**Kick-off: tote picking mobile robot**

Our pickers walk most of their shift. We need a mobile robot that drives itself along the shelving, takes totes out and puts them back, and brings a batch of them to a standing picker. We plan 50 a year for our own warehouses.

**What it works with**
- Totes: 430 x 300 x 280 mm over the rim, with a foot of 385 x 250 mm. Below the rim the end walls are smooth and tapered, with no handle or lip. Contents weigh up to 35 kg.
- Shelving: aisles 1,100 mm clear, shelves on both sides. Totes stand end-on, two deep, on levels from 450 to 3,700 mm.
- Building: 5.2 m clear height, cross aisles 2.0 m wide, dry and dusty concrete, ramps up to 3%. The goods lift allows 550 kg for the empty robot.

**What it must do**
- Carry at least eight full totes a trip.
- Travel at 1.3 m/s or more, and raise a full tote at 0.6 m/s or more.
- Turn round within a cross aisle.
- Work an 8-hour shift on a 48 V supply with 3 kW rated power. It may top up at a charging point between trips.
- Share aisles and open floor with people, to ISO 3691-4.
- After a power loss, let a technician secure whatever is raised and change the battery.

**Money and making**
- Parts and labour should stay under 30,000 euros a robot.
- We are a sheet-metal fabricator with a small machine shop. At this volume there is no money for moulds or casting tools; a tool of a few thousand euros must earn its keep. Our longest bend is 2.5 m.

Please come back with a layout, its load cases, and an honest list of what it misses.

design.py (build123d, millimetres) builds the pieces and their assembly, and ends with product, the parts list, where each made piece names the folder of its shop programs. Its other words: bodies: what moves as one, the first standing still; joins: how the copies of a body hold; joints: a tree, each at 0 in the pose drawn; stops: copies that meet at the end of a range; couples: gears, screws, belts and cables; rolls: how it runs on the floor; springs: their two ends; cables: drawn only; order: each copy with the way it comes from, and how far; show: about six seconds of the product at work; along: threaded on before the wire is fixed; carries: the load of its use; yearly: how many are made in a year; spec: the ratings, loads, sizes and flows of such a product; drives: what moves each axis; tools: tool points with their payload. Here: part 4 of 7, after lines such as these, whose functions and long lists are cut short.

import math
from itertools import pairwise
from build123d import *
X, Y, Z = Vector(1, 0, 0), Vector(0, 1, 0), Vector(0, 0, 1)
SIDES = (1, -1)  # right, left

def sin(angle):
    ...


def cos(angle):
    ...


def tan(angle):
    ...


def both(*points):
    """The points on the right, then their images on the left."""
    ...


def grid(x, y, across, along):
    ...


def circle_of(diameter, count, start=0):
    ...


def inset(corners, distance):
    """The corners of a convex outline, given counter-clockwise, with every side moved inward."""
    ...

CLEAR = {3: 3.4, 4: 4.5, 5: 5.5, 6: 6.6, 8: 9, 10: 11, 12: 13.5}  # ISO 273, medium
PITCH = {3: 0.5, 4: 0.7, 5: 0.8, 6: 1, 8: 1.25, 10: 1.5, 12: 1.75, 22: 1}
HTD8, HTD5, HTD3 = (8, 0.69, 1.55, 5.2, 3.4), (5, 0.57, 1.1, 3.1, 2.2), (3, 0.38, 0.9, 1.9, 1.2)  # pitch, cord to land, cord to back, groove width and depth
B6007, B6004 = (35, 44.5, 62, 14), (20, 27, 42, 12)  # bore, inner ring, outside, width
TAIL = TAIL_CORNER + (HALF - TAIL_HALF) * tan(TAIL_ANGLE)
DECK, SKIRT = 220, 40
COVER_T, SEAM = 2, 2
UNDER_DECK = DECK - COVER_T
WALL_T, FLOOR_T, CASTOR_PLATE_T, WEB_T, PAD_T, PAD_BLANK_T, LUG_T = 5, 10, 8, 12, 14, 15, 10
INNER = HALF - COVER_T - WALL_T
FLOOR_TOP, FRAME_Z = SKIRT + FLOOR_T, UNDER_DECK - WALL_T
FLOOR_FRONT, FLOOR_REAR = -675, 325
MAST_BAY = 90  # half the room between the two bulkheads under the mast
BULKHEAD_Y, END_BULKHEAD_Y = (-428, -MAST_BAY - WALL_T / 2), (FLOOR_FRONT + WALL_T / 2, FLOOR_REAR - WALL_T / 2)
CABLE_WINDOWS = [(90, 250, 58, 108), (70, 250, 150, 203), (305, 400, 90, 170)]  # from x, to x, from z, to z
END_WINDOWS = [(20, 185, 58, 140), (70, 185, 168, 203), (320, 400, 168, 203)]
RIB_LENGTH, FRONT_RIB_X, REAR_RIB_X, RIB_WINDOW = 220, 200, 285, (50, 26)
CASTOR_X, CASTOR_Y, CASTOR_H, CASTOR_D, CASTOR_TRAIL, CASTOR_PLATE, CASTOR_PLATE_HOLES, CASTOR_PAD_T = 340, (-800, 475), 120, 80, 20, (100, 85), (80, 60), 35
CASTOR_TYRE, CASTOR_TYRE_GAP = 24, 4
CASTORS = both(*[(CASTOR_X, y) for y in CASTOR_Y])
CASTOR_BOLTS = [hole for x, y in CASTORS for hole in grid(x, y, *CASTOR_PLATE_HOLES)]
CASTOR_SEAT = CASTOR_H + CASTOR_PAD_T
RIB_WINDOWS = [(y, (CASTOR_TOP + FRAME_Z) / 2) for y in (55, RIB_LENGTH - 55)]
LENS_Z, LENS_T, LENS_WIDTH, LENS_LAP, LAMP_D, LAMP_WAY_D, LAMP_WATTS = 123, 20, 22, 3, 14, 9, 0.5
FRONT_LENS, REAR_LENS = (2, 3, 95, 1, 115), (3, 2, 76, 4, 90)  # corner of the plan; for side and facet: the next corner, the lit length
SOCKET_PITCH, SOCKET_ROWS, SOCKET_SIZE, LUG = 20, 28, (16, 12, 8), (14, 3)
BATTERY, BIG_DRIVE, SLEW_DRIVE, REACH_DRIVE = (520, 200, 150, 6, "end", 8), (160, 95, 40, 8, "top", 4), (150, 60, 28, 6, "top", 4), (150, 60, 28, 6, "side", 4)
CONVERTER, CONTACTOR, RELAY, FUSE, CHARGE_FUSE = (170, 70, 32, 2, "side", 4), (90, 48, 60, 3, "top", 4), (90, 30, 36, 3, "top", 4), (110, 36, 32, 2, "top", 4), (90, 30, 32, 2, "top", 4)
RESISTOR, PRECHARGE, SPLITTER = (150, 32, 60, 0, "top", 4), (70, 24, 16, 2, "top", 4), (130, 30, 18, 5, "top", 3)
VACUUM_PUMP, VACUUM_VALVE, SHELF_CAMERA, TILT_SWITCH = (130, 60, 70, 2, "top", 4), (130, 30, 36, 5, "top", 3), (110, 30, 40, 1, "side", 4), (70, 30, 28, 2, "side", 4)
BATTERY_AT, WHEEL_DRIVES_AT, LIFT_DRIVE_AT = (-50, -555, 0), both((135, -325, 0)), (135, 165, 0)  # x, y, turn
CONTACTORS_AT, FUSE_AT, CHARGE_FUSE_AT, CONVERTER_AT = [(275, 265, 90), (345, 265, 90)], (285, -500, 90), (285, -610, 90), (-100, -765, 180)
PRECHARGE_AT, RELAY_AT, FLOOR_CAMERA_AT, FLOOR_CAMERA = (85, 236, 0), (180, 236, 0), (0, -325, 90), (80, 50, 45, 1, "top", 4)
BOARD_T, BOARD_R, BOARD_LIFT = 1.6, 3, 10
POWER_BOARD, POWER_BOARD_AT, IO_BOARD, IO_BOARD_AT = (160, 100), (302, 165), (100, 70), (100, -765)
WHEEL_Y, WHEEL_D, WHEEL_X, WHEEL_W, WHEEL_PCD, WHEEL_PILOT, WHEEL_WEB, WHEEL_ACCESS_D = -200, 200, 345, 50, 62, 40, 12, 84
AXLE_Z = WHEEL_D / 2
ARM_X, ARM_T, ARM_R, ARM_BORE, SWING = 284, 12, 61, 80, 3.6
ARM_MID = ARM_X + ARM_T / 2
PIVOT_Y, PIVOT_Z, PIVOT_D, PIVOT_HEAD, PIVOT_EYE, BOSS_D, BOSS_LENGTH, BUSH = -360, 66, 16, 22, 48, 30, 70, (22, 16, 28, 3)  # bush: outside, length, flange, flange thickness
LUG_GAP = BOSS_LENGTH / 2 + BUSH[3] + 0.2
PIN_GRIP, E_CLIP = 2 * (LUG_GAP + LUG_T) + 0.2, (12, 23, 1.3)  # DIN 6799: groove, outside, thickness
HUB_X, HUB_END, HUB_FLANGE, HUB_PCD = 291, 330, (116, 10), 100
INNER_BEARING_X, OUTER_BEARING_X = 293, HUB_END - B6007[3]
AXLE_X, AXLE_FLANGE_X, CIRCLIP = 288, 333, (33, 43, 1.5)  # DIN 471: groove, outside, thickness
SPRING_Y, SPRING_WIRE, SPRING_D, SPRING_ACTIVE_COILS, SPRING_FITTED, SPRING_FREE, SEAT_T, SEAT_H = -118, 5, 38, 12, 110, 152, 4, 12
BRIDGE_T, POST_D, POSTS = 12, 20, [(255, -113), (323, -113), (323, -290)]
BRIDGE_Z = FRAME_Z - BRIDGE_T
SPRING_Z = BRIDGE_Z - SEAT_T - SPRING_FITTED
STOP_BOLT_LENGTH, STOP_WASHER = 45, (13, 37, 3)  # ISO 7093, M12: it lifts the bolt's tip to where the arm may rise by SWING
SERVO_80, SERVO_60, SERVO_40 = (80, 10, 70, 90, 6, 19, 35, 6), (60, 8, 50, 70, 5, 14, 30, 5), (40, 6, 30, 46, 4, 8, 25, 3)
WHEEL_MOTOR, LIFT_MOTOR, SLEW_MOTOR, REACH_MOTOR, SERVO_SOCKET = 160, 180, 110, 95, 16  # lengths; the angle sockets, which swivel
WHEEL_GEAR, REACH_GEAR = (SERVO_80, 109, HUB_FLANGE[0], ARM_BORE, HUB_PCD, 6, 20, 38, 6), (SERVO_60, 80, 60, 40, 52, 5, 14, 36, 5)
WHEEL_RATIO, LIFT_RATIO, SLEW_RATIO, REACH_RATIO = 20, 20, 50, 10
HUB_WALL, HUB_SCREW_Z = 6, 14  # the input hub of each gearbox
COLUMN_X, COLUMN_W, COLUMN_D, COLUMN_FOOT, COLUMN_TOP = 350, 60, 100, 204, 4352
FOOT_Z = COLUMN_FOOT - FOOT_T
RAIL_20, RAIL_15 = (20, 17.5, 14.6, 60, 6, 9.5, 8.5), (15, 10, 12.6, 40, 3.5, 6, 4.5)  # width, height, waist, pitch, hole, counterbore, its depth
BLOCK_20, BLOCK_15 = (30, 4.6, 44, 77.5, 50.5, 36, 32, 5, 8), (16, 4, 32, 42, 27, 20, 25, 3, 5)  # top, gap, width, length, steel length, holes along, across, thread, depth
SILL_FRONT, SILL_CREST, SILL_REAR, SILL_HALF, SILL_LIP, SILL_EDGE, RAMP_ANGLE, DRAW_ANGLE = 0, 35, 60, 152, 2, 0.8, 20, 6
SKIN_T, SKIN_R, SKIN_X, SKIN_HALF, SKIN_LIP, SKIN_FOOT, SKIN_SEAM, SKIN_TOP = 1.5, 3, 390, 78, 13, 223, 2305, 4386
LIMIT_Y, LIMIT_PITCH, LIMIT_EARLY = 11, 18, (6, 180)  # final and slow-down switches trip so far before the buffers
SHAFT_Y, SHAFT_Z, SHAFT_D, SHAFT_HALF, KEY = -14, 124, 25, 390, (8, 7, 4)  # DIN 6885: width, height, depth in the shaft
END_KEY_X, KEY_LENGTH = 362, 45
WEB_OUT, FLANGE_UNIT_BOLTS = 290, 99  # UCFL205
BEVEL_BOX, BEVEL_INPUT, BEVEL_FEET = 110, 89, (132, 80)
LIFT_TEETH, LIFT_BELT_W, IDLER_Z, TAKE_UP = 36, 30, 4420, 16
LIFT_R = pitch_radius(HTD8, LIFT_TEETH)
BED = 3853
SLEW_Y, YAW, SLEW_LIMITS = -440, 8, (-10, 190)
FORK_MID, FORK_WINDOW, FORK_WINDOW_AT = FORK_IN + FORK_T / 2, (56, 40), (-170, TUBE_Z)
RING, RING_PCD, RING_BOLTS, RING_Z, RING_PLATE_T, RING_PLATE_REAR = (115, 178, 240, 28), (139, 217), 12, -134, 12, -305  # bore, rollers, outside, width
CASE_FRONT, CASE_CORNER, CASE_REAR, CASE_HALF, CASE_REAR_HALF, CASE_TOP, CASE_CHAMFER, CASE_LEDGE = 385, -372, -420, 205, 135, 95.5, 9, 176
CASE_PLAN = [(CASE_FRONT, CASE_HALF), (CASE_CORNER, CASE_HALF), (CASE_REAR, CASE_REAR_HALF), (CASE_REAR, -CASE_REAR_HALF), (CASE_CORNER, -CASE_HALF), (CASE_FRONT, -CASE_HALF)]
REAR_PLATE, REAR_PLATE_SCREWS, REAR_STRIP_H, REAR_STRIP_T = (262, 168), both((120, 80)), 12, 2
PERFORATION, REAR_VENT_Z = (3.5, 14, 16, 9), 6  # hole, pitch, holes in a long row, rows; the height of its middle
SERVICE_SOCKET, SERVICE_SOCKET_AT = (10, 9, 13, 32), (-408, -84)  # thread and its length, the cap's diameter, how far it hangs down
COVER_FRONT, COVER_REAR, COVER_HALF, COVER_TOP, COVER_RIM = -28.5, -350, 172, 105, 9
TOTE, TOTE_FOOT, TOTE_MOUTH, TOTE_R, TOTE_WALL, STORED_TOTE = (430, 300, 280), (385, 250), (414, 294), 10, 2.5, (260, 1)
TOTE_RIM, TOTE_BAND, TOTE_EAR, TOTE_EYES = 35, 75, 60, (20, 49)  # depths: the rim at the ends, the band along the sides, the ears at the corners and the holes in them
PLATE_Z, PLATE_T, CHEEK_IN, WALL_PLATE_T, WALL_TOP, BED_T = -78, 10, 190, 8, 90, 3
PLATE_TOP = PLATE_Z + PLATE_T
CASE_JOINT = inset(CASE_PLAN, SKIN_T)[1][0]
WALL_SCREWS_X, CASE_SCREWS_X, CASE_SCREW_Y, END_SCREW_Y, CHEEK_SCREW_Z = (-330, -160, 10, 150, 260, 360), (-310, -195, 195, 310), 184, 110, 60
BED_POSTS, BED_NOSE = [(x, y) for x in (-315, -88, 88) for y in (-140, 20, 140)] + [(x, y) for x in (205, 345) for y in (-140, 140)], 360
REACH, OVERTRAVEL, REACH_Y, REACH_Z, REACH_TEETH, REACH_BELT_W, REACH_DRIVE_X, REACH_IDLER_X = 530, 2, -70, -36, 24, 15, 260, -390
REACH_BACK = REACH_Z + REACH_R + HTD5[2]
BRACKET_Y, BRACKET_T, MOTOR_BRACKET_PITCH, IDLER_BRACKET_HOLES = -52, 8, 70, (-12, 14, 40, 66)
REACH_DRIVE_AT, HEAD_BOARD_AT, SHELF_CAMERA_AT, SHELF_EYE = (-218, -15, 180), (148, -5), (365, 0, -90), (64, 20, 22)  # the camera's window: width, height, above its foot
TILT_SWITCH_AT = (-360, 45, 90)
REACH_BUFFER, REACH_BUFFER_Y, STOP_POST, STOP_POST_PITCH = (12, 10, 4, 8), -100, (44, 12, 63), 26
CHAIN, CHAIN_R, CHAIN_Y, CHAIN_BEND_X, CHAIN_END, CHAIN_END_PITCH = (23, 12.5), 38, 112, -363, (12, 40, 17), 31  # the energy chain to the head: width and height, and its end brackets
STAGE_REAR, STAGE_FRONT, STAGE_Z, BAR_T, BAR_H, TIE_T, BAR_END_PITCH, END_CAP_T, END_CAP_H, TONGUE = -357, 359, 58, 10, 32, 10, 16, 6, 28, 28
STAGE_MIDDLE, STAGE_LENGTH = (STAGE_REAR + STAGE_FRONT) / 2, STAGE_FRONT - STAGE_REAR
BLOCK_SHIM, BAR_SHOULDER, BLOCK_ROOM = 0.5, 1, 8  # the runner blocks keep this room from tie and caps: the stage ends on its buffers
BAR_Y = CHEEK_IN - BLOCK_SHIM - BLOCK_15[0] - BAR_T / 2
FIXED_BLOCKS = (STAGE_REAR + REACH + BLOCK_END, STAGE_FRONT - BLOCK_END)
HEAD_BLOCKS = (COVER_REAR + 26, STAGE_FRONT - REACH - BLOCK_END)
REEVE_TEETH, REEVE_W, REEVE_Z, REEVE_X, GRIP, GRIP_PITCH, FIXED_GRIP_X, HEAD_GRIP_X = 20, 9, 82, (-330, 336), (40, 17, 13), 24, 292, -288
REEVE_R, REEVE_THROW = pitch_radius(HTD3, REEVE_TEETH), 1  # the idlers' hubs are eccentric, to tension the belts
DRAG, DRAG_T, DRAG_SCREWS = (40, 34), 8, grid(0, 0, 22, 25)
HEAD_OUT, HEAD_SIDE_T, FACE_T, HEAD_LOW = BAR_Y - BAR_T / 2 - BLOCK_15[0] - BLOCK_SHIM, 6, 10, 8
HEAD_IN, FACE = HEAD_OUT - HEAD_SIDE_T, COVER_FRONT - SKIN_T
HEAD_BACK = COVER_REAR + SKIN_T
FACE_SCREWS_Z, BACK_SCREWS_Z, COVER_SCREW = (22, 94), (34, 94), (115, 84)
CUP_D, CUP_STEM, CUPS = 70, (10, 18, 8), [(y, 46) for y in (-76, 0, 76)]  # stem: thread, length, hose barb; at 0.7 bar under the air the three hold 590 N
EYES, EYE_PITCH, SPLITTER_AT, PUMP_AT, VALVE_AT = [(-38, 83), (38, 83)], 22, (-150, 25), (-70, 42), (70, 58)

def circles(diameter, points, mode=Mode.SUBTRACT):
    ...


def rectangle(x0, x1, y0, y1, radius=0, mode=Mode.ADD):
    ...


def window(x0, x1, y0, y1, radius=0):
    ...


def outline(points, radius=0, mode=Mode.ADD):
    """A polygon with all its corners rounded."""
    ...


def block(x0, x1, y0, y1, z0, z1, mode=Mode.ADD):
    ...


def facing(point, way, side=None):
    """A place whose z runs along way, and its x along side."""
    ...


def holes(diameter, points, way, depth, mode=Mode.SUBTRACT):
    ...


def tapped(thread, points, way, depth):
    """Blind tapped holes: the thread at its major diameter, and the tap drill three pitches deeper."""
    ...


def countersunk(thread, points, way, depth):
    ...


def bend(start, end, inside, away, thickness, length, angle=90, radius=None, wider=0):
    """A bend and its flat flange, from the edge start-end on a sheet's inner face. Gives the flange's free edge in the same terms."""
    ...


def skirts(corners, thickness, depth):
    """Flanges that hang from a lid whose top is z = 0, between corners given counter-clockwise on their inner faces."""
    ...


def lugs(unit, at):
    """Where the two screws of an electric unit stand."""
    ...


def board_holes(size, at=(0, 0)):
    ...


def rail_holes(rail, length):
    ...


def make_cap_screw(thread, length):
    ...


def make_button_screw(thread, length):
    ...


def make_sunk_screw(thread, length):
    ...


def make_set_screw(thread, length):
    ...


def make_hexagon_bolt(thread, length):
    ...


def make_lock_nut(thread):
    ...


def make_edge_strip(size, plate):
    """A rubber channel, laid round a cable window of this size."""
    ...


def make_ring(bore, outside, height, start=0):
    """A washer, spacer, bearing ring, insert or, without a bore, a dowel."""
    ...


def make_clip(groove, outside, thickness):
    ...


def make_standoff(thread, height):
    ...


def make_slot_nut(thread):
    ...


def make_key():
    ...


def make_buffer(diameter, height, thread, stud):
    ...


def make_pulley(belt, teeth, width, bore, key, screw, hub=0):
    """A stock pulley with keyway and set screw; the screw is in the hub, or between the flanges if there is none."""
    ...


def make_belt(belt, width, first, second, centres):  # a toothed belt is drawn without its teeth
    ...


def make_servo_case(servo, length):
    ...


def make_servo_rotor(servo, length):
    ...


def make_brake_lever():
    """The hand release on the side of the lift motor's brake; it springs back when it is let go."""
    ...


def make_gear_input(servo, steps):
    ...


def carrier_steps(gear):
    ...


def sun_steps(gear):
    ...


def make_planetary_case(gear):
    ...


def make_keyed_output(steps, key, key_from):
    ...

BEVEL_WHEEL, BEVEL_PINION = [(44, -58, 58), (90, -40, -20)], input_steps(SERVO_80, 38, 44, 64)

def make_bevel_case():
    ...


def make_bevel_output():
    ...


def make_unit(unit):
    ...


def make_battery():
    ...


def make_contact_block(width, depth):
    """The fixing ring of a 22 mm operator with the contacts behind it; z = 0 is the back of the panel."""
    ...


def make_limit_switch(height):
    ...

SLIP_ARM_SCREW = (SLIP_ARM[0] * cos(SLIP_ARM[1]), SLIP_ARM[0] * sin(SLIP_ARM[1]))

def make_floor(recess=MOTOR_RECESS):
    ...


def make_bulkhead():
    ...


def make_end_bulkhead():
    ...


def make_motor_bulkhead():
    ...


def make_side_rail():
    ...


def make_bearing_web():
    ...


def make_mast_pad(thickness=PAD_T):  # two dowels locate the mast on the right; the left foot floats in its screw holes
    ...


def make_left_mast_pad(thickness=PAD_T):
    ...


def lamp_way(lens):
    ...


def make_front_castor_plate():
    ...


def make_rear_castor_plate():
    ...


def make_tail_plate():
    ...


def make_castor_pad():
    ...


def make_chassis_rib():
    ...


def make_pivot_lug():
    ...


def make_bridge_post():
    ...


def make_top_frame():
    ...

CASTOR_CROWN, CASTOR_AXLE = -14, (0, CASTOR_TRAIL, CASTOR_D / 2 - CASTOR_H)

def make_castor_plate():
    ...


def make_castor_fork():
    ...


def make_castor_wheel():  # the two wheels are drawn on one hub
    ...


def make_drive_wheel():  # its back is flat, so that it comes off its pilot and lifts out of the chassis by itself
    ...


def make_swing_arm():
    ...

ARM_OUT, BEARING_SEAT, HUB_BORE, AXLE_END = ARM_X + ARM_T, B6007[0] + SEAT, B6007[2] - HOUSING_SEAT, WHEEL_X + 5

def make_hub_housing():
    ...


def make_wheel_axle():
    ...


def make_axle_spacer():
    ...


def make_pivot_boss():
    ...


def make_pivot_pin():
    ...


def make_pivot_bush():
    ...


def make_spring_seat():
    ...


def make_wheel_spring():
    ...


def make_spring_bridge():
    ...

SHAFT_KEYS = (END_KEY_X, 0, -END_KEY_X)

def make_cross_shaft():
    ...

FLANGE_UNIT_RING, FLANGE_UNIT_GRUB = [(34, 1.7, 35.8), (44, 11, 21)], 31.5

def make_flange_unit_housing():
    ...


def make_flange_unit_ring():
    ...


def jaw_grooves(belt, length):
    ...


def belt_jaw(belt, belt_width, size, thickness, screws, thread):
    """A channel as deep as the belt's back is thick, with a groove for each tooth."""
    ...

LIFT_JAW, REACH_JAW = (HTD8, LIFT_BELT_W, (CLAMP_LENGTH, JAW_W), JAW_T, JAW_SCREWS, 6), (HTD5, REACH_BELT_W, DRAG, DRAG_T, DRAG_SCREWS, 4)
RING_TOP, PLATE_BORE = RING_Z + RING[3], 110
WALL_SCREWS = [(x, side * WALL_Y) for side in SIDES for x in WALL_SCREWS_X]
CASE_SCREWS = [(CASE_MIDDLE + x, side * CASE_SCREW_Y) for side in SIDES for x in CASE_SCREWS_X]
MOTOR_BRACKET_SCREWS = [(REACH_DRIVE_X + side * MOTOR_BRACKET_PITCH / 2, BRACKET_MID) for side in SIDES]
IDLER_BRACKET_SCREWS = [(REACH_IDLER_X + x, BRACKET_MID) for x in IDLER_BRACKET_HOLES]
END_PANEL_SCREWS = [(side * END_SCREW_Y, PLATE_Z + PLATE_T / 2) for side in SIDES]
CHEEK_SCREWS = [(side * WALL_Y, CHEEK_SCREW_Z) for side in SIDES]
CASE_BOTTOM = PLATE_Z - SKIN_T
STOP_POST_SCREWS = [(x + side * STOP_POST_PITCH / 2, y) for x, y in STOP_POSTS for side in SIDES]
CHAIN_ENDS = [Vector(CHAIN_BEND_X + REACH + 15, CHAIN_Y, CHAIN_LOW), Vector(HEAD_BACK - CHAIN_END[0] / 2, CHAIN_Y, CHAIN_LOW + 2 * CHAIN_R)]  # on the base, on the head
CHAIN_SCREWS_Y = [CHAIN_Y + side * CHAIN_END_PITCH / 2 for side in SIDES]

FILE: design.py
def block_holes(blocks):
    return [hole for x in blocks for hole in grid(x, STAGE_Z, *BLOCK_15[5:7])]


def grip_holes(x):
    return [(x + side * GRIP_PITCH / 2, REEVE_Z) for side in SIDES]


def make_extractor_base():
    with BuildPart() as base:
        with BuildSketch(Plane.XY.offset(PLATE_Z)):
            Polygon(*inset(CASE_PLAN, SKIN_T), align=None)
            Rectangle(-2 * CASE_REAR, 2 * (CASE_HALF - 2 * SKIN_T), mode=Mode.INTERSECT)
            Circle(PLATE_BORE / 2, mode=Mode.SUBTRACT)
            circles(CLEAR[8], circle_of(RING_PCD[0], RING_BOLTS))
            circles(4, CASE_SCREWS + lugs(REACH_DRIVE, REACH_DRIVE_AT) + lugs(SHELF_CAMERA, SHELF_CAMERA_AT) + lugs(TILT_SWITCH, TILT_SWITCH_AT) + [SLIP_ARM_SCREW])
            circles(3, BED_POSTS + board_holes(IO_BOARD, HEAD_BOARD_AT) + [(CHAIN_ENDS[0].X, y) for y in CHAIN_SCREWS_Y])
            circles(10, [(-FORK_MID, 0), SERVICE_SOCKET_AT])
            with Locations(*IDLER_BRACKET_SCREWS):  # slots to tension the belt
                SlotOverall(12, 7.5, mode=Mode.SUBTRACT)
        extrude(amount=PLATE_T)
        countersunk(5, [(x, y, PLATE_Z) for x, y in WALL_SCREWS + MOTOR_BRACKET_SCREWS + STOP_POST_SCREWS], Z, PLATE_T)
        for x, way in ((CASE_FRONT - SKIN_T, -X), (CASE_REAR + SKIN_T, X)):
            tapped(4, [(x, y, z) for y, z in END_PANEL_SCREWS], way, 13)
    return base.part


def make_extractor_wall(stock=0):  # its foot is milled square, so that the runner blocks stand true
    rear, front = CASE_CORNER + 15, CASE_FRONT - SKIN_T
    with BuildPart() as wall:
        with BuildSketch(Plane.XZ) as shape:
            Polygon((rear, PLATE_TOP - stock), (front, PLATE_TOP - stock), (front, WALL_TOP), (140, WALL_TOP), (20, 10), (rear, 10), align=None)
            fillet(shape.vertices().filter_by_position(Axis.Y, 0, WALL_TOP), 3)
            circles(CLEAR[3], block_holes(FIXED_BLOCKS) + grip_holes(FIXED_GRIP_X))
        extrude(amount=WALL_PLATE_T / 2, both=True)
        if not stock:
            tapped(5, [(x, 0, PLATE_TOP) for x in WALL_SCREWS_X], Z, 12)
            tapped(4, [(front, 0, CHEEK_SCREW_Z)], -X, 10)
    return wall.part


NOSE_FLANGE = 22


def make_bed():
    half = CHEEK_IN - 2
    with BuildPart() as bed:
        with BuildSketch():
            rectangle(STAGE_REAR + 12, BED_NOSE, -half, half)
            window(CASE_REAR, STAGE_REAR + REACH + 10, REACH_Y - TONGUE / 2 - 2, REACH_Y + TONGUE / 2 + 2, 5)  # the stage's tongue runs here
            window(CASE_REAR, CHAIN_BEND_X + REACH - 10, CHAIN_Y - CHAIN[0] / 2 - 2, CHAIN_Y + CHAIN[0] / 2 + 2, 5)  # and the bend of the energy chain
        extrude(amount=-BED_T)
        bend((BED_NOSE, -half, -BED_T), (BED_NOSE, half, -BED_T), -Z, X, BED_T, NOSE_FLANGE, RAMP_ANGLE)  # the lead-in for a tote
        countersunk(3, BED_POSTS, -Z, BED_T)
    return bed.part


def make_stop_post():
    length, thickness, height = STOP_POST
    with BuildPart() as post:
        with BuildSketch(Plane.XZ):
            outline([(-length / 2, 0), (length / 2, 0), (length / 2, height), (length / 2 - 18, height), (-length / 2, 20)], 2)
        extrude(amount=thickness / 2, both=True)
        tapped(5, both((STOP_POST_PITCH / 2, 0, 0)), Z, 12)
        tapped(REACH_BUFFER[2], [(length / 2, 0, DRAG_Z - PLATE_TOP)], -X, 10)
    return post.part


def make_motor_bracket():
    half = MOTOR_BRACKET_PITCH / 2
    with BuildPart() as bracket:
        with BuildSketch(Plane.XZ):
            rectangle(-half - 9, half + 9, PLATE_TOP - REACH_Z, -BED_T - 1 - REACH_Z, 3)
            Circle(REACH_GEAR[3] / 2 + 0.15, mode=Mode.SUBTRACT)
            circles(CLEAR[5], circle_of(REACH_GEAR[4], 4, 45))
        extrude(amount=BRACKET_T / 2, both=True)
        tapped(5, both((half, 0, PLATE_TOP - REACH_Z)), Z, 12)
    return bracket.part


def make_idler_bracket():
    heel, toe, foot = IDLER_BRACKET_HOLES[0] - 8, IDLER_BRACKET_HOLES[-1] + 8, PLATE_TOP - REACH_Z
    with BuildPart() as bracket:
        with BuildSketch(Plane.XZ):
            outline([(heel, foot), (toe, foot), (toe, foot + 18), (14, 14), (heel, 14)], 3)
            Circle(4, mode=Mode.SUBTRACT)
        extrude(amount=BRACKET_T / 2, both=True)
        tapped(5, [(x, 0, foot) for x in IDLER_BRACKET_HOLES], Z, 12)
    return bracket.part


BAR_END_SCREWS = [STAGE_Z + side * BAR_END_PITCH / 2 for side in SIDES]
DRAG_X, DRAG_Z, TONGUE_SCREWS = STAGE_REAR + DRAG[0] / 2, REACH_BACK + DRAG_T / 2, [REACH_Y + side * 5 for side in SIDES]


def make_stage_bar(blank=False):
    half, seat = BAR_T / 2 + BAR_SHOULDER, STAGE_Z - RAIL_15[0] / 2
    with BuildPart() as bar:
        block(STAGE_REAR, STAGE_FRONT, -half, half, STAGE_Z - BAR_H / 2, STAGE_Z + BAR_H / 2)
        if not blank:
            for side in SIDES:  # each rail lies in a milled seat, against a shoulder
                block(STAGE_REAR, STAGE_FRONT, side * BAR_T / 2, side * half, seat, STAGE_Z + BAR_H / 2, Mode.SUBTRACT)
            holes(3, [(STAGE_MIDDLE + x, -half, STAGE_Z) for x in rail_holes(RAIL_15, STAGE_LENGTH)], Y, 2 * half)
            tapped(4, [(x, REEVE_THROW, STAGE_Z + BAR_H / 2) for x in REEVE_X], -Z, 12)
            for x, way in ((STAGE_REAR, X), (STAGE_FRONT, -X)):
                tapped(4, [(x, 0, z) for z in BAR_END_SCREWS], way, 12)
    return bar.part


def make_stage_tie():
    half = CHEEK_IN - 4
    with BuildPart() as tie:
        with BuildSketch(Plane.YZ) as shape:
            rectangle(-half, half, STAGE_Z - BAR_H / 2, STAGE_Z + BAR_H / 2, 3)
            rectangle(REACH_Y - TONGUE / 2, REACH_Y + TONGUE / 2, REACH_BACK + 0.3, STAGE_Z, 2)
            fillet([corner for corner in shape.vertices() if abs(corner.Y - STAGE_Z + BAR_H / 2) < 0.01 and abs(corner.X - REACH_Y) < TONGUE], 8)
            circles(CLEAR[4], [(side * BAR_Y, z) for side in SIDES for z in BAR_END_SCREWS] + [(y, DRAG_Z) for y in TONGUE_SCREWS])
        extrude(amount=-TIE_T)
    return tie.part


def make_stage_cap():
    with BuildPart() as cap:
        with BuildSketch(Plane.YZ):
            RectangleRounded(2 * (CHEEK_IN - 4 - BAR_Y), END_CAP_H, 3)
            circles(CLEAR[4], [(0, z - STAGE_Z) for z in BAR_END_SCREWS])
        extrude(amount=END_CAP_T)
    return cap.part


def make_block_shim():  # its thickness is picked so that the rails run free
    with BuildPart() as shim:
        with BuildSketch():
            RectangleRounded(BLOCK_15[4] + 2, BLOCK_15[2], 2)
            circles(CLEAR[3], grid(0, 0, *BLOCK_15[5:7]))
        extrude(amount=BLOCK_SHIM)
    return shim.part


def make_drag_block():
    with BuildPart() as drag:
        with BuildSketch():
            rectangle(-DRAG[0] / 2, DRAG[0] / 2, REACH_BUFFER_Y - REACH_Y - REACH_BUFFER[0] / 2 - 2, DRAG[1] / 2)
            circles(CLEAR[4], DRAG_SCREWS)
        extrude(amount=DRAG_T)
        tapped(4, [(-DRAG[0] / 2, y - REACH_Y, DRAG_T / 2) for y in TONGUE_SCREWS], X, 12)
    return drag.part


def make_reach_jaw():
    return belt_jaw(*REACH_JAW)


def make_belt_grip():
    """The reeving belt is pressed into its toothed slot; y = 0 is the face that is screwed on."""
    length, depth, height = GRIP
    cord = CHEEK_IN - BAR_Y - REEVE_R
    with BuildPart() as grip:
        block(-length / 2, length / 2, 0, depth, -height / 2, height / 2)
        with BuildSketch(Plane.XY.offset(-REEVE_W / 2)):
            rectangle(-length, length, cord - HTD3[2], cord + HTD3[1])
            circles(HTD3[3], [(x, cord + HTD3[1] + HTD3[4] - HTD3[3] / 2) for x in jaw_grooves(HTD3, length)], Mode.ADD)
        extrude(amount=height, mode=Mode.SUBTRACT)
        holes(4, both((GRIP_PITCH / 2, 0, 0)), Y, 7.5)  # for M3 inserts
    return grip.part


HEAD_TOP_Z = COVER_TOP - SKIN_T
HEAD_SCREWS = [(FACE - FACE_T / 2, z) for z in FACE_SCREWS_Z] + [(HEAD_BACK + FACE_T / 2, z) for z in BACK_SCREWS_Z]
COVER_SCREWS = both(COVER_SCREW)
EYE_SCREWS = [(y + side * EYE_PITCH / 2, z) for y, z in EYES for side in SIDES]


def make_head_side():
    with BuildPart() as side:
        with BuildSketch(Plane.XZ):
            rectangle(HEAD_BACK, FACE, HEAD_LOW, HEAD_TOP_Z, 4)
            circles(CLEAR[3], block_holes(HEAD_BLOCKS) + grip_holes(HEAD_GRIP_X))
            circles(CLEAR[4], HEAD_SCREWS)
            circles(3, lugs(SPLITTER, (*SPLITTER_AT, 0)))
        extrude(amount=HEAD_SIDE_T / 2, both=True)
    return side.part


def head_end(stock):
    """Face and back are milled to one length, which is the gauge of the head's runner blocks."""
    rectangle(-HEAD_IN - stock, HEAD_IN + stock, HEAD_LOW, HEAD_TOP_Z - 2)
    circles(4, COVER_SCREWS)


def make_head_face(stock=0):
    with BuildPart() as face:
        with BuildSketch(Plane.YZ):
            head_end(stock)
            circles(CLEAR[CUP_STEM[0]], CUPS)
            circles(13.5, EYES)
            circles(CLEAR[3], EYE_SCREWS)
        extrude(amount=-FACE_T)
        for side in () if stock else SIDES:
            tapped(4, [(-FACE_T / 2, side * HEAD_IN, z) for z in FACE_SCREWS_Z], Y * -side, 12)
    return face.part


def make_head_back(stock=0):
    with BuildPart() as back:
        with BuildSketch(Plane.YZ):
            head_end(stock)
            circles(4, lugs(VACUUM_PUMP, (*PUMP_AT, 0)))
            circles(3, lugs(VACUUM_VALVE, (*VALVE_AT, 0)) + [(y, CHAIN_ENDS[1].Z) for y in CHAIN_SCREWS_Y])
            window(CHAIN_Y - 7, CHAIN_Y + 7, 0, CHAIN_ENDS[1].Z + 7, 5)  # the chain's lead comes in here
        extrude(amount=FACE_T)
        for side in () if stock else SIDES:
            tapped(4, [(FACE_T / 2, side * HEAD_IN, z) for z in BACK_SCREWS_Z], Y * -side, 12)
    return back.part


def make_head_cover():
    plan = [(COVER_REAR, -COVER_HALF), (COVER_FRONT, -COVER_HALF), (COVER_FRONT, COVER_HALF), (COVER_REAR, COVER_HALF)]
    deep = COVER_TOP - COVER_SCREW[1] + 8
    with BuildPart() as cover:
        with BuildSketch():
            Polygon(*inset(plan, 2 * SKIN_T), align=None)
        extrude(amount=-SKIN_T)
        corners = inset(plan, SKIN_T)
        skirts(corners + corners[:1], SKIN_T, deep)
        with BuildSketch(Plane.YZ):  # the rim is deep only where it is screwed on
            rectangle(-CASE_HALF, CASE_HALF, -2 * deep, -COVER_RIM)
            for y, _ in COVER_SCREWS:
                window(y - 12, y + 12, -deep, 0, 4)
            circles(CLEAR[4], [(y, z - COVER_TOP) for y, z in COVER_SCREWS], Mode.ADD)
        extrude(amount=CASE_REAR, mode=Mode.SUBTRACT)
    return cover.part


def make_side_panel():
    half, inner, t = (CASE_FRONT - CASE_JOINT) / 2 - 0.3, CASE_HALF - SKIN_T, SKIN_T
    setback, low = 2 * t * tan(22.5), CASE_BOTTOM + 2 * t
    high = CASE_TOP - CASE_CHAMFER - setback
    with BuildPart() as panel:
        block(-half, half, inner, CASE_HALF, low, high)
        bend((-half, inner, low), (half, inner, low), -Y, -Z, t, inner - t - CASE_LEDGE)
        edge = bend((-half, inner, high), (half, inner, high), -Y, Z, t, CASE_CHAMFER / cos(45) - 2 * setback, 45)
        bend(*edge, t, CASE_HALF - CASE_CHAMFER - setback - CASE_LEDGE, 45)
        holes(CLEAR[4], [(x, CASE_SCREW_Y, CASE_BOTTOM) for x in CASE_SCREWS_X], Z, t)
    return panel.part


def make_rear_panel():
    with BuildPart() as panel:
        with BuildSketch():
            Polygon(*inset(CASE_PLAN, 2 * SKIN_T), align=None)
            window(CASE_JOINT, CASE_FRONT, -CASE_HALF, CASE_HALF)
            rectangle(CASE_JOINT, COVER_REAR - SEAM - BLOCK_ROOM, 1 - CASE_LEDGE, CASE_LEDGE - 1)
        extrude(amount=-SKIN_T)
        skirts(inset(CASE_PLAN, SKIN_T)[1:5], SKIN_T, CASE_TOP - CASE_BOTTOM)
        with BuildSketch(Plane.YZ.offset(CASE_REAR)):  # behind the rear plate
            with Locations((0, REAR_VENT_Z - CASE_TOP)):
                RectangleRounded(PERFORATION[1] * PERFORATION[2], PERFORATION[1] * PERFORATION[3], 5)
            circles(CLEAR[4], [(y, z - CASE_TOP) for y, z in END_PANEL_SCREWS + REAR_PLATE_SCREWS], Mode.ADD)
        extrude(amount=SKIN_T, mode=Mode.SUBTRACT)
    return panel.part


def make_rear_plate():
    (width, height), (hole, pitch, count, rows) = REAR_PLATE, PERFORATION
    with BuildPart() as plate:
        with BuildSketch(Plane.YZ):
            rectangle(-width / 2, width / 2, CASE_BOTTOM, CASE_BOTTOM + height, 3)
            circles(CLEAR[4], END_PANEL_SCREWS + REAR_PLATE_SCREWS)
            with Locations((0, REAR_VENT_Z)):
                for short in (0, 1):  # long and short rows in turn
                    with GridLocations(pitch, 2 * pitch, count - short, rows // 2 + 1 - short):
                        Circle(hole / 2, mode=Mode.SUBTRACT)
        extrude(amount=-SKIN_T)
    return plate.part


def make_rear_strip():
    with BuildPart() as strip:
        with BuildSketch(Plane.YZ):
            rectangle(-REAR_PLATE[0] / 2, REAR_PLATE[0] / 2, CASE_BOTTOM, CASE_BOTTOM + REAR_STRIP_H, 3)
            circles(CLEAR[4], END_PANEL_SCREWS)
        extrude(amount=-REAR_STRIP_T)
    return strip.part


def make_front_panel():
    half = CASE_HALF - SKIN_T - 0.3
    with BuildPart() as panel:
        with BuildSketch(Plane.YZ):
            rectangle(-half, half, PLATE_Z, CASE_TOP - CASE_CHAMFER, 2)
            window(1 - CHEEK_IN, CHEEK_IN - 1, -2 * BED_T - NOSE_FLANGE * sin(RAMP_ANGLE), CASE_TOP, 2)
            with Locations((SHELF_CAMERA_AT[1], PLATE_TOP + SHELF_EYE[2])):
                SlotOverall(*SHELF_EYE[:2], mode=Mode.SUBTRACT)
            circles(CLEAR[4], END_PANEL_SCREWS + CHEEK_SCREWS)
        extrude(amount=-SKIN_T)
    return panel.part


def make_tote():
    length, width, height = TOTE
    with BuildPart() as tote:
        for wall, mode in ((0, Mode.ADD), (TOTE_WALL, Mode.SUBTRACT)):
            for z, size in ((0, TOTE_FOOT), (height, TOTE_MOUTH)):
                with BuildSketch(Plane.XY.offset(z + wall)):
                    RectangleRounded(size[0] - 2 * wall, size[1] - 2 * wall, TOTE_R - wall)
            loft(ruled=True, mode=mode)
            for depth, long in ((TOTE_BAND, TOTE_MOUTH[0] - 2 * TOTE_R), (TOTE_RIM, length)):
                with BuildSketch(Plane.XY.offset(height - depth + wall)):
                    RectangleRounded(long - 2 * wall, width - 2 * wall, 5 - wall)
                extrude(amount=depth, mode=mode)
        for x, y in grid(0, 0, length - 2 * TOTE_R, width - TOTE_WALL):
            block(x - TOTE_R + 3, x + TOTE_R - 3, y - TOTE_WALL / 2, y + TOTE_WALL / 2, height - TOTE_EAR, height - TOTE_RIM + 1)
            holes(7, [(x, y - TOTE_WALL / 2, height - depth) for depth in TOTE_EYES], Y, TOTE_WALL)
    return tote.part


# ================================================================ parts list: what each piece is, where its copies stand, and with which body they move
# Every screw that has no lock nut is fitted with medium thread locker.
PIECES, SHAPES, PLACES, LENGTHS, UNITS, BODIES = {}, {}, {}, {}, {}, {"frame": []}
STEEL, SHEET, C45, STAINLESS = "mild steel S235", "steel DC01", "steel C45", "stainless steel 304"
ALLOY, BENDING_ALLOY, EXTRUSION = "aluminium 6061-T6", "aluminium 5052-H32", "aluminium 6063-T6"
BLACK, YELLOW, SILVER, ZINC, DARK = "#101214 paint", "#f0a80e paint", "aluminium", "zinc steel", "blackened steel"
HERE, LIFTED = Location(), Pos(0, 0, BED)
TURNED = Pos(0, SLEW_Y, BED) * Rot(0, 0, YAW)
ALONG, ACROSS = Vector(cos(YAW), sin(YAW)), Vector(-sin(YAW), cos(YAW))
HANDS = ("right", "left")


def copies(name, part=0, parts=1):
    """The names of a piece's copies, or of one of several equal shares of them."""
    share = len(PLACES[name]) // parts
    return [f"{name}-{k + 1}" for k in range(part * share, (part + 1) * share)]


def listed(name, entry, shape, places, body, frame):
    PIECES[name], SHAPES[name], PLACES[name] = entry, shape if isinstance(shape, tuple) else (shape,), [frame * place for place in places]
    bodies = [body] if isinstance(body, str) else body
    for k, owner in enumerate(bodies):
        BODIES.setdefault(owner, []).extend(copies(name, k, len(bodies)))


def made(name, shape, material, finish, places=(HERE,), body="frame", frame=HERE):
    listed(name, {"folder": shape.__name__.removeprefix("make_"), "material": material, "finish": finish}, shape, places, body, frame)


def bought(name, what, shape, places, body="frame", frame=HERE, **facts):
    listed(name, {"bought": what, **facts}, shape, places, body, frame)

SCREW_SHAPES = {"ISO4762": make_cap_screw, "ISO7380": make_button_screw, "ISO10642": make_sunk_screw, "ISO4026": make_set_screw, "ISO4017": make_hexagon_bolt}
CAP, BUTTON, SUNK, GRUB, BOLT = SCREW_SHAPES


def screws(name, standard, thread, length, places, body="frame", frame=HERE, **facts):
    bought(name, f"{standard} M{thread}x{length}", (SCREW_SHAPES[standard], thread, length), places, body, frame, **facts)
    LENGTHS[name] = length


def thread_in(thread, points, way, depth, male=False):
    starts = [Vector(point) for point in points]
    return [{"male": male, "d": thread, "pitch": PITCH[thread], "from": triple(start), "to": triple(start + way * depth)} for start in starts]


def place_of(copy):
    name, number = copy.rsplit("-", 1)
    return PLACES[name][int(number) - 1]


def triple(vector):
    return [round(value, 3) + 0 for value in Vector(vector)]


def upright(points, z, way=Z):
    return [facing((x, y, z), way) for x, y in points]


def sideways(x, points, sense=1):
    """Places on both sides, x from the middle, their z pointing outward (or inward)."""
    return [facing((side * x, y, z), X * side * sense) for side in SIDES for y, z in points]


def crosswise(y, points, sense=1):
    return [facing((x, side * y, z), Y * side * sense) for side in SIDES for x, z in points]


def pair(x, y=0, z=0):
    return [Pos(side * x, y, z) for side in SIDES]


def turned_over(z, thickness):
    """A flat piece on the right, and the same piece turned over on the left."""
    return [Pos(0, 0, z), Pos(0, 0, z + thickness) * Rot(0, 180, 0)]


def within(places, inner):
    return [place * each for place in places for each in inner]


def hands(body):
    return [f"{hand} {body}" for hand in HANDS]


def electric(name, what, unit, places, grams, body="frame", frame=HERE, finish="dark grey paint", shape=None):
    bought(name, what, shape or (make_unit, unit), places, body, frame, grams=grams, material="aluminium", finish=finish)
    UNITS[name], thread = unit, unit[5]
    screws(f"{name} screw", CAP, thread, {3: 8, 4: 10, 8: 12}[thread], within(places, upright(lugs(unit, (0, 0, 0)), LUG[1])), body, frame)


def standing(ats, z):
    return [Pos(x, y, z) * Rot(0, 0, angle) for x, y, angle in ats]


def servo_motor(name, what, servo, length, places, grams, case_body, rotor_body, frame=HERE):
    bought(name, what, (make_servo_case, servo, length), places, case_body, frame, grams=round(0.75 * grams), material="aluminium", finish="black paint")
    bought(f"{name} rotor", what, (make_servo_rotor, servo, length), places, rotor_body, frame, grams=round(0.25 * grams), material="steel", finish="ground steel")
    screws(f"{name} screw", CAP, servo[4], servo[1] + 2 * servo[4] - 2, within(places, upright(circle_of(servo[3], 4, 45), -servo[1], -Z)), case_body, frame)


def servo_threads(servo, at, way):
    return thread_in(servo[4], [(facing(at, way) * Pos(*hole)).position for hole in circle_of(servo[3], 4, 45)], way, 14)


def gear_input(axis, gearbox, servo, steps, places, body, frame=HERE):
    shaft = servo[5] / 2
    bought(f"{axis} gearbox input", gearbox, (make_gear_input, servo, steps), places, body, frame, material="steel", threads=thread_in(5, [(shaft, 0, HUB_SCREW_Z)], X, HUB_WALL))
    screws(f"{axis} hub screw", GRUB, 5, 5, within(places, [facing((shaft + 5, 0, HUB_SCREW_Z), X)]), body, frame)


def ball_bearing(name, what, size, places, outer_body, inner_body, frame=HERE, grams=None):
    bore, inner, outside, width = size
    weights = [{"grams": round(grams * share), "material": "bearing steel"} if grams else {} for share in (0.65, 0.35)]
    bought(f"{name} outer ring", what, (make_ring, inner + 0.1, outside, width), places, outer_body, frame, **weights[0])
    bought(f"{name} inner ring", what, (make_ring, bore, inner, width), places, inner_body, frame, **weights[1])


def standoffs(name, thread, height, points, z, body="frame", frame=HERE):
    threads = thread_in(thread, [(0, 0, 0)], -Z, 6, True) + thread_in(thread, [(0, 0, height)], -Z, 8)
    bought(name, f"hexagon standoff M{thread} x {height}, male-female", (make_standoff, thread, height), upright(points, z), body, frame, material="steel", finish=ZINC, threads=threads)
    LENGTHS[name] = 6


def circuit_board(name, shape, size, at, z, body="frame", frame=HERE):
    standoffs(f"{name} standoff", 3, BOARD_LIFT, board_holes(size, at), z, body, frame)
    made(name, shape, "FR4", "green", [Pos(*at, z + BOARD_LIFT)], body, frame)
    screws(f"{name} screw", CAP, 3, 8, upright(board_holes(size, at), z + BOARD_LIFT + BOARD_T), body, frame)


def slot_nuts(name, thread, places):
    bought(name, f"slot nut M{thread} for slot 10", (make_slot_nut, thread), places, material="steel", finish=ZINC, threads=thread_in(thread, [(0, 0, 1.8)], -Z, 9.3))


def lock_nuts(name, thread, places, body="frame", frame=HERE):
    bought(name, f"ISO10511 M{thread}", (make_lock_nut, thread), places, body, frame)


def spacer(name, bore, outside, length, places, body="frame", frame=HERE):
    bought(name, f"spacer sleeve {bore:g} x {outside:g} x {length:g}", (make_ring, bore, outside, length), places, body, frame, material="steel", finish=ZINC)


def edge_strips(name, size, plate, places, body="frame", frame=HERE):
    bought(name, f"rubber edge strip for {plate} mm plate, round a window {size[0]} x {size[1]}", (make_edge_strip, size, plate), places, body, frame, material="rubber", finish="black rubber")


def cable_sleeves(name, hole, length, places, body="frame", frame=HERE):
    bought(name, f"rubber grommet sleeve for a {hole} mm hole, {length} long", (make_ring, hole - 2.5, hole - 0.1, length), places, body, frame, material="rubber", finish="black rubber")


def buffers(name, size, places, body="frame", frame=HERE):
    diameter, height, thread, stud = size
    bought(name, f"polyurethane rubber buffer {diameter} x {height} with M{thread} stud", (make_buffer, *size), places, body, frame, material="rubber", finish="black rubber", threads=thread_in(thread, [(0, 0, 0)], -Z, stud, True))
    LENGTHS[name] = stud


def proximity_switch(name, height, places, body="frame", frame=HERE):
    bought(name, "inductive safety switch 24 V", (make_limit_switch, height), places, body, frame, material="PA6", finish="black plastic", grams=20)
    screws(f"{name} screw", CAP, 3, 25, within(places, upright(both((LIMIT_PITCH / 2, 0)), height - 7)), body, frame)


def operator(name, what, shape, finish, panels, contacts, block_size):
    """Each panel is the place on its face, and its thickness."""
    bought(name, what, shape, [place for place, _ in panels], material="PA6", finish=finish, grams=35, threads=thread_in(22, [(0, 0, 0)], -Z, 12, True))
    bought(f"{name} contacts", contacts, (make_contact_block, *block_size), [place * Pos(0, 0, -thickness) for place, thickness in panels], material="PA6", finish="black plastic", grams=2 * block_size[0],
           threads=thread_in(22, [(0, 0, 0)], -Z, 11))


def on_top_frame(*points):
    return [(place, WALL_T) for place in upright(points, UNDER_DECK)]


# ---------------------------------------------------------------- chassis
made("Floor", make_floor, STEEL, BLACK, [Pos(0, 0, SKIRT)])
made("Bulkhead", make_bulkhead, STEEL, BLACK, [Pos(0, y, 0) for y in BULKHEAD_Y])
made("End bulkhead", make_end_bulkhead, STEEL, BLACK, [Pos(0, y, 0) for y in END_BULKHEAD_Y])
made("Motor bulkhead", make_motor_bulkhead, STEEL, BLACK, [Pos(0, MAST_BAY + WALL_T / 2, 0)])
made("Side rail", make_side_rail, STEEL, BLACK, pair(INNER + WALL_T / 2))
made("Bearing web", make_bearing_web, STEEL, BLACK, pair(WEB_OUT - WEB_T / 2))
made("Mast pad", make_mast_pad, STEEL, BLACK, [Pos(0, 0, FOOT_Z - PAD_T)])
made("Left mast pad", make_left_mast_pad, STEEL, BLACK, PLACES["Mast pad"])
made("Front castor plate", make_front_castor_plate, STEEL, BLACK, [Pos(0, 0, CASTOR_SEAT)])
made("Rear castor plate", make_rear_castor_plate, STEEL, BLACK, [Pos(0, 0, CASTOR_SEAT)])
made("Tail plate", make_tail_plate, STEEL, BLACK, [Pos(0, TAIL - COVER_T - WALL_T / 2, 0)])
made("Chassis rib", make_chassis_rib, STEEL, BLACK, pair(FRONT_RIB_X, FLOOR_FRONT - RIB_LENGTH) + pair(REAR_RIB_X, FLOOR_REAR))
made("Pivot lug", make_pivot_lug, STEEL, BLACK, [Pos(side * (ARM_MID + k * (LUG_GAP + LUG_T / 2)), PIVOT_Y, PIVOT_Z) for side in SIDES for k in SIDES])
made("Bridge post", make_bridge_post, STEEL, BLACK, upright(both(*POSTS), FLOOR_TOP))
made("Top frame", make_top_frame, STEEL, BLACK, [Pos(0, 0, FRAME_Z)])
EDGE_STRIPS = ["Lower edge strip", "Upper edge strip", "Side edge strip", "Lower end edge strip", "Upper end edge strip", "Side end edge strip"]
for name, (x0, x1, z0, z1), walls in zip(EDGE_STRIPS, CABLE_WINDOWS + END_WINDOWS, 3 * [PLACES["Bulkhead"] + PLACES["Motor bulkhead"]] + 3 * [PLACES["End bulkhead"]]):
    edge_strips(name, (x1 - x0, z1 - z0), WALL_T, within(walls, [facing(middle, Y, X) for middle in both(((x0 + x1) / 2, 0, (z0 + z1) / 2))]))
edge_strips("Rib edge strip", RIB_WINDOW, WALL_T, within(PLACES["Chassis rib"], [facing((0, y, z), X, Y) for y, z in RIB_WINDOWS]))
LAMP_WAYS = both(lamp_way(FRONT_LENS)) + both(lamp_way(REAR_LENS))
cable_sleeves("Lamp lead grommet", LAMP_WAY_D, CASTOR_PLATE_T, upright(LAMP_WAYS, CASTOR_SEAT))

# ---------------------------------------------------------------- castors
CORNERS = [f"{hand} {end}" for hand in HANDS for end in ("front", "rear")]
CASTOR, CASTOR_PLACES = f"twin-wheel swivel castor for driverless trucks, top plate 100 x 85, wheels {CASTOR_D} x {CASTOR_TYRE} polyurethane on aluminium, trail {CASTOR_TRAIL}, 350 kg", upright(CASTORS, CASTOR_H)
made("Castor pad", make_castor_pad, ALLOY, SILVER, [Pos(x, y, CASTOR_H + CASTOR_PAD_T / 2) for x, y in CASTORS])
bought("Castor plate", CASTOR, make_castor_plate, CASTOR_PLACES, material="steel", finish=ZINC, grams=450)
bought("Castor fork", CASTOR, make_castor_fork, CASTOR_PLACES, [f"{corner} fork" for corner in CORNERS], material="steel", finish=ZINC, grams=410)
bought("Castor wheel", CASTOR, make_castor_wheel, within(CASTOR_PLACES, [facing(CASTOR_AXLE, X)]), [f"{corner} castor" for corner in CORNERS], material="polyurethane", finish="grey", grams=420)
screws("Castor screw", CAP, 8, 50, upright(CASTOR_BOLTS, CASTOR_H - 3, -Z))

# ---------------------------------------------------------------- wheel units
AXLES, ARMS, WHEELS = sideways(0, [(WHEEL_Y, AXLE_Z)]), hands("arm"), hands("wheel")
PIVOT, PIN_HEAD_X = [(PIVOT_Y, PIVOT_Z)], ARM_MID + LUG_GAP + LUG_T


def on_axle(*heights):
    return within(AXLES, [Pos(0, 0, z) for z in heights])


made("Swing arm", make_swing_arm, STEEL, BLACK, pair(ARM_MID, WHEEL_Y, AXLE_Z), ARMS)
made("Pivot boss", make_pivot_boss, STEEL, BLACK, sideways(ARM_MID, PIVOT), ARMS)
bought("Pivot bush", "flanged sintered bronze bush 16 x 22 x 16", make_pivot_bush, within(PLACES["Pivot boss"], [facing(Z * (k * BOSS_LENGTH / 2), Z * k) for k in SIDES]), ARMS, material="sintered bronze", finish="bronze")
made("Pivot pin", make_pivot_pin, C45, ZINC, sideways(PIN_HEAD_X, PIVOT, -1))
bought("Pivot clip", f"DIN6799 {E_CLIP[0]}", (make_clip, *E_CLIP), within(PLACES["Pivot pin"], [Pos(0, 0, PIN_GRIP) * Rot(0, 0, 180)]))
made("Hub housing", make_hub_housing, C45, DARK, AXLES, ARMS)
ball_bearing("Wheel bearing", "ball bearing 6007-2RS, 35 x 62 x 14", B6007, on_axle(INNER_BEARING_X, OUTER_BEARING_X), ARMS, WHEELS, grams=155)
made("Axle spacer", make_axle_spacer, C45, DARK, AXLES, WHEELS)
made("Wheel axle", make_wheel_axle, C45, DARK, AXLES, WHEELS)
bought("Axle circlip", "external circlip DIN 471 35 x 1.5", (make_clip, *CIRCLIP), on_axle(INNER_BEARING_X - CIRCLIP[2]), WHEELS, material="spring steel", finish=DARK, flexible=True)
bought("Drive wheel", "drive wheel 200 x 50, polyurethane on cast iron, 500 kg", make_drive_wheel, AXLES, WHEELS, material="polyurethane", finish="light grey", grams=4200)
screws("Wheel screw", CAP, 8, 25, within(AXLES, upright(circle_of(WHEEL_PCD, 6, 30), WHEEL_X + WHEEL_WEB)), WHEELS)
WHEEL_GEARBOX, WHEEL_MOTOR_X = f"planetary gearbox 80, {WHEEL_RATIO}:1, 120 N m, sealed", ARM_X - WHEEL_GEAR[1]
bought("Wheel gearbox", WHEEL_GEARBOX, (make_planetary_case, WHEEL_GEAR), on_axle(ARM_X), ARMS, grams=2200, material="steel", finish=SILVER,
       threads=thread_in(6, circle_of(HUB_PCD, 4, 45), -Z, 10) + servo_threads(SERVO_80, (0, 0, -WHEEL_GEAR[1]), Z))
bought("Wheel gearbox output", WHEEL_GEARBOX, (make_keyed_output, carrier_steps(WHEEL_GEAR), WHEEL_GEAR[8], 8), on_axle(ARM_X), WHEELS, material="steel")
gear_input("Wheel", WHEEL_GEARBOX, SERVO_80, sun_steps(WHEEL_GEAR), on_axle(WHEEL_MOTOR_X), hands("wheel rotor"))
screws("Hub housing screw", CAP, 6, 30, within(AXLES, upright(circle_of(HUB_PCD, 4, 45), ARM_OUT + HUB_FLANGE[1])), ARMS)
servo_motor("Wheel motor", "servo motor 48 V 750 W, 2.4 N m, 3000 rpm, with keyed shaft, brake and encoder", SERVO_80, WHEEL_MOTOR, on_axle(WHEEL_MOTOR_X), 3400, ARMS, hands("wheel rotor"))
SPRINGS = both((ARM_MID, SPRING_Y))
made("Lower spring seat", make_spring_seat, C45, ZINC, upright(SPRINGS, SPRING_Z - SEAT_T), ARMS)
screws("Lower seat screw", CAP, 6, 20, upright(SPRINGS, SPRING_Z - SEAT_T + SEAT_H), ARMS)
made("Wheel spring", make_wheel_spring, "spring steel", DARK, upright(SPRINGS, SPRING_Z))
made("Upper spring seat", make_spring_seat, C45, ZINC, upright(SPRINGS, BRIDGE_Z, -Z))
screws("Upper seat screw", CAP, 6, 20, upright(SPRINGS, BRIDGE_Z - SEAT_H, -Z))
made("Spring bridge", make_spring_bridge, STEEL, BLACK, turned_over(BRIDGE_Z, BRIDGE_T))
screws("Bridge screw", BUTTON, 8, 25, upright(both(*POSTS), FRAME_Z))
bought("Stop washer", "large washer ISO 7093 M12", (make_ring, *STOP_WASHER), upright(both((ARM_MID, WHEEL_Y)), FRAME_Z), material="steel", finish=ZINC)
screws("Stop bolt", BOLT, 12, STOP_BOLT_LENGTH, upright(both((ARM_MID, WHEEL_Y)), FRAME_Z + STOP_WASHER[2]))

# ---------------------------------------------------------------- lift drive
SHAFT, LIFT_GEARBOX = Pos(0, SHAFT_Y, SHAFT_Z), f"bevel gearbox with hollow shaft 25, {LIFT_RATIO}:1, 180 N m"
LIFT_MOTOR_PLACE = [SHAFT * facing((0, BEVEL_INPUT, 0), -Y)]
bought("Lift gearbox", LIFT_GEARBOX, make_bevel_case, [SHAFT], grams=5600, material="aluminium", finish="grey paint", threads=servo_threads(SERVO_80, (0, BEVEL_INPUT, 0), -Y))
bought("Lift gearbox output", LIFT_GEARBOX, make_bevel_output, [SHAFT], "lift shaft", grams=1900, material="steel")
gear_input("Lift", LIFT_GEARBOX, SERVO_80, BEVEL_PINION, LIFT_MOTOR_PLACE, "lift rotor")
screws("Lift gearbox screw", CAP, 8, 20, upright(grid(0, SHAFT_Y, *BEVEL_FEET), FLOOR_TOP + 12))
LIFT_SERVO = "servo motor 48 V 1000 W, 3.2 N m, 3000 rpm, with keyed shaft, brake 5 N m with hand release, and absolute encoder"
servo_motor("Lift motor", LIFT_SERVO, SERVO_80, LIFT_MOTOR, LIFT_MOTOR_PLACE, 4000, "frame", "lift rotor")
bought("Lift brake lever", LIFT_SERVO, make_brake_lever, LIFT_MOTOR_PLACE, material="steel", finish=ZINC, grams=50)
made("Cross shaft", make_cross_shaft, C45, "ground steel", [SHAFT * facing((0, 0, 0), X)], "lift shaft")
bought("Shaft key", f"parallel key DIN 6885 A 8 x 7 x {KEY_LENGTH}", make_key, [SHAFT * Pos(x, 0, SHAFT_D / 2 - KEY[2]) for x in SHAFT_KEYS], "lift shaft", material="steel")
FLANGE_UNIT, FLANGE_UNITS = "flanged bearing unit UCFL205 with grub screws", [SHAFT * facing((side * WEB_OUT, 0, 0), X * side, Y * side) for side in SIDES]
bought("Shaft bearing", FLANGE_UNIT, make_flange_unit_housing, FLANGE_UNITS, material="cast iron", finish="green paint", grams=535)
bought("Shaft bearing ring", FLANGE_UNIT, make_flange_unit_ring, FLANGE_UNITS, "lift shaft", material="bearing steel", grams=86, threads=thread_in(6, [(0, SHAFT_D / 2, FLANGE_UNIT_GRUB)], Y, 4.5))
screws("Shaft bearing grub screw", GRUB, 6, 6, within(FLANGE_UNITS, [facing((0, SHAFT_D / 2 + 6, FLANGE_UNIT_GRUB), Y)]), "lift shaft")
bought("Shaft bearing washer", "ISO7089 M12", (make_ring, 13, 24, 2.5), within(FLANGE_UNITS, upright(both((FLANGE_UNIT_BOLTS / 2, 0)), 14)))
screws("Shaft bearing screw", CAP, 12, 30, within(PLACES["Shaft bearing washer"], [Pos(0, 0, 2.5)]))
PULLEY_HUB = 18
PULLEY_SCREW_Z = (LIFT_BELT_W + PULLEY_HUB) / 2 + 2
bought("Lift pulley", f"timing pulley HTD 8M, {LIFT_TEETH} teeth, 30 wide, bore 25 with keyway", (make_pulley, HTD8, LIFT_TEETH, LIFT_BELT_W, SHAFT_D, KEY[0], 8, PULLEY_HUB), sideways(COLUMN_X, [(SHAFT_Y, SHAFT_Z)]), "lift shaft",
       material="steel", finish=DARK, threads=thread_in(8, [(SHAFT_D, 0, PULLEY_SCREW_Z)], -X, 9))
screws("Lift pulley screw", GRUB, 8, 10, within(PLACES["Lift pulley"], [facing((SHAFT_D / 2 + 13, 0, PULLEY_SCREW_Z), X)]), "lift shaft")
# each lift belt is a cut length whose two ends meet in the jaw; it is drawn closed
bought("Lift belt", "timing belt HTD 8M, 30 wide, 8880 long, polyurethane with steel cords", (make_belt, HTD8, LIFT_BELT_W, LIFT_R, LIFT_R, IDLER_Z - SHAFT_Z), PLACES["Lift pulley"], material="polyurethane", finish="#9a9fa0 plastic", grams=1750, flexible=True)

# ---------------------------------------------------------------- electrics of the base
electric("Battery", "lithium iron phosphate battery 48 V 42 Ah with protection board, thermistors and two handles", BATTERY, standing([BATTERY_AT], FLOOR_TOP), 24000, finish="blue paint", shape=make_battery)
electric("Main fuse", "fuse 100 A 58 V in its holder", FUSE, standing([FUSE_AT], FLOOR_TOP), 120, finish="black plastic")
electric("Charge fuse", "fuse 50 A 58 V in its holder", CHARGE_FUSE, standing([CHARGE_FUSE_AT], FLOOR_TOP), 80, finish="black plastic")
electric("Contactor", "DC contactor 48 V 150 A, coil 24 V, with mirror contact", CONTACTOR, standing(CONTACTORS_AT, FLOOR_TOP), 430, finish="black plastic")
electric("Precharge resistor", "wire-wound resistor 22 ohm 50 W in an aluminium case", PRECHARGE, standing([PRECHARGE_AT], FLOOR_TOP), 35, finish="#c8a22a paint")
electric("Precharge relay", "relay 60 V 10 A with forcibly guided contacts, coil 24 V", RELAY, standing([RELAY_AT], FLOOR_TOP), 60, finish="black plastic")
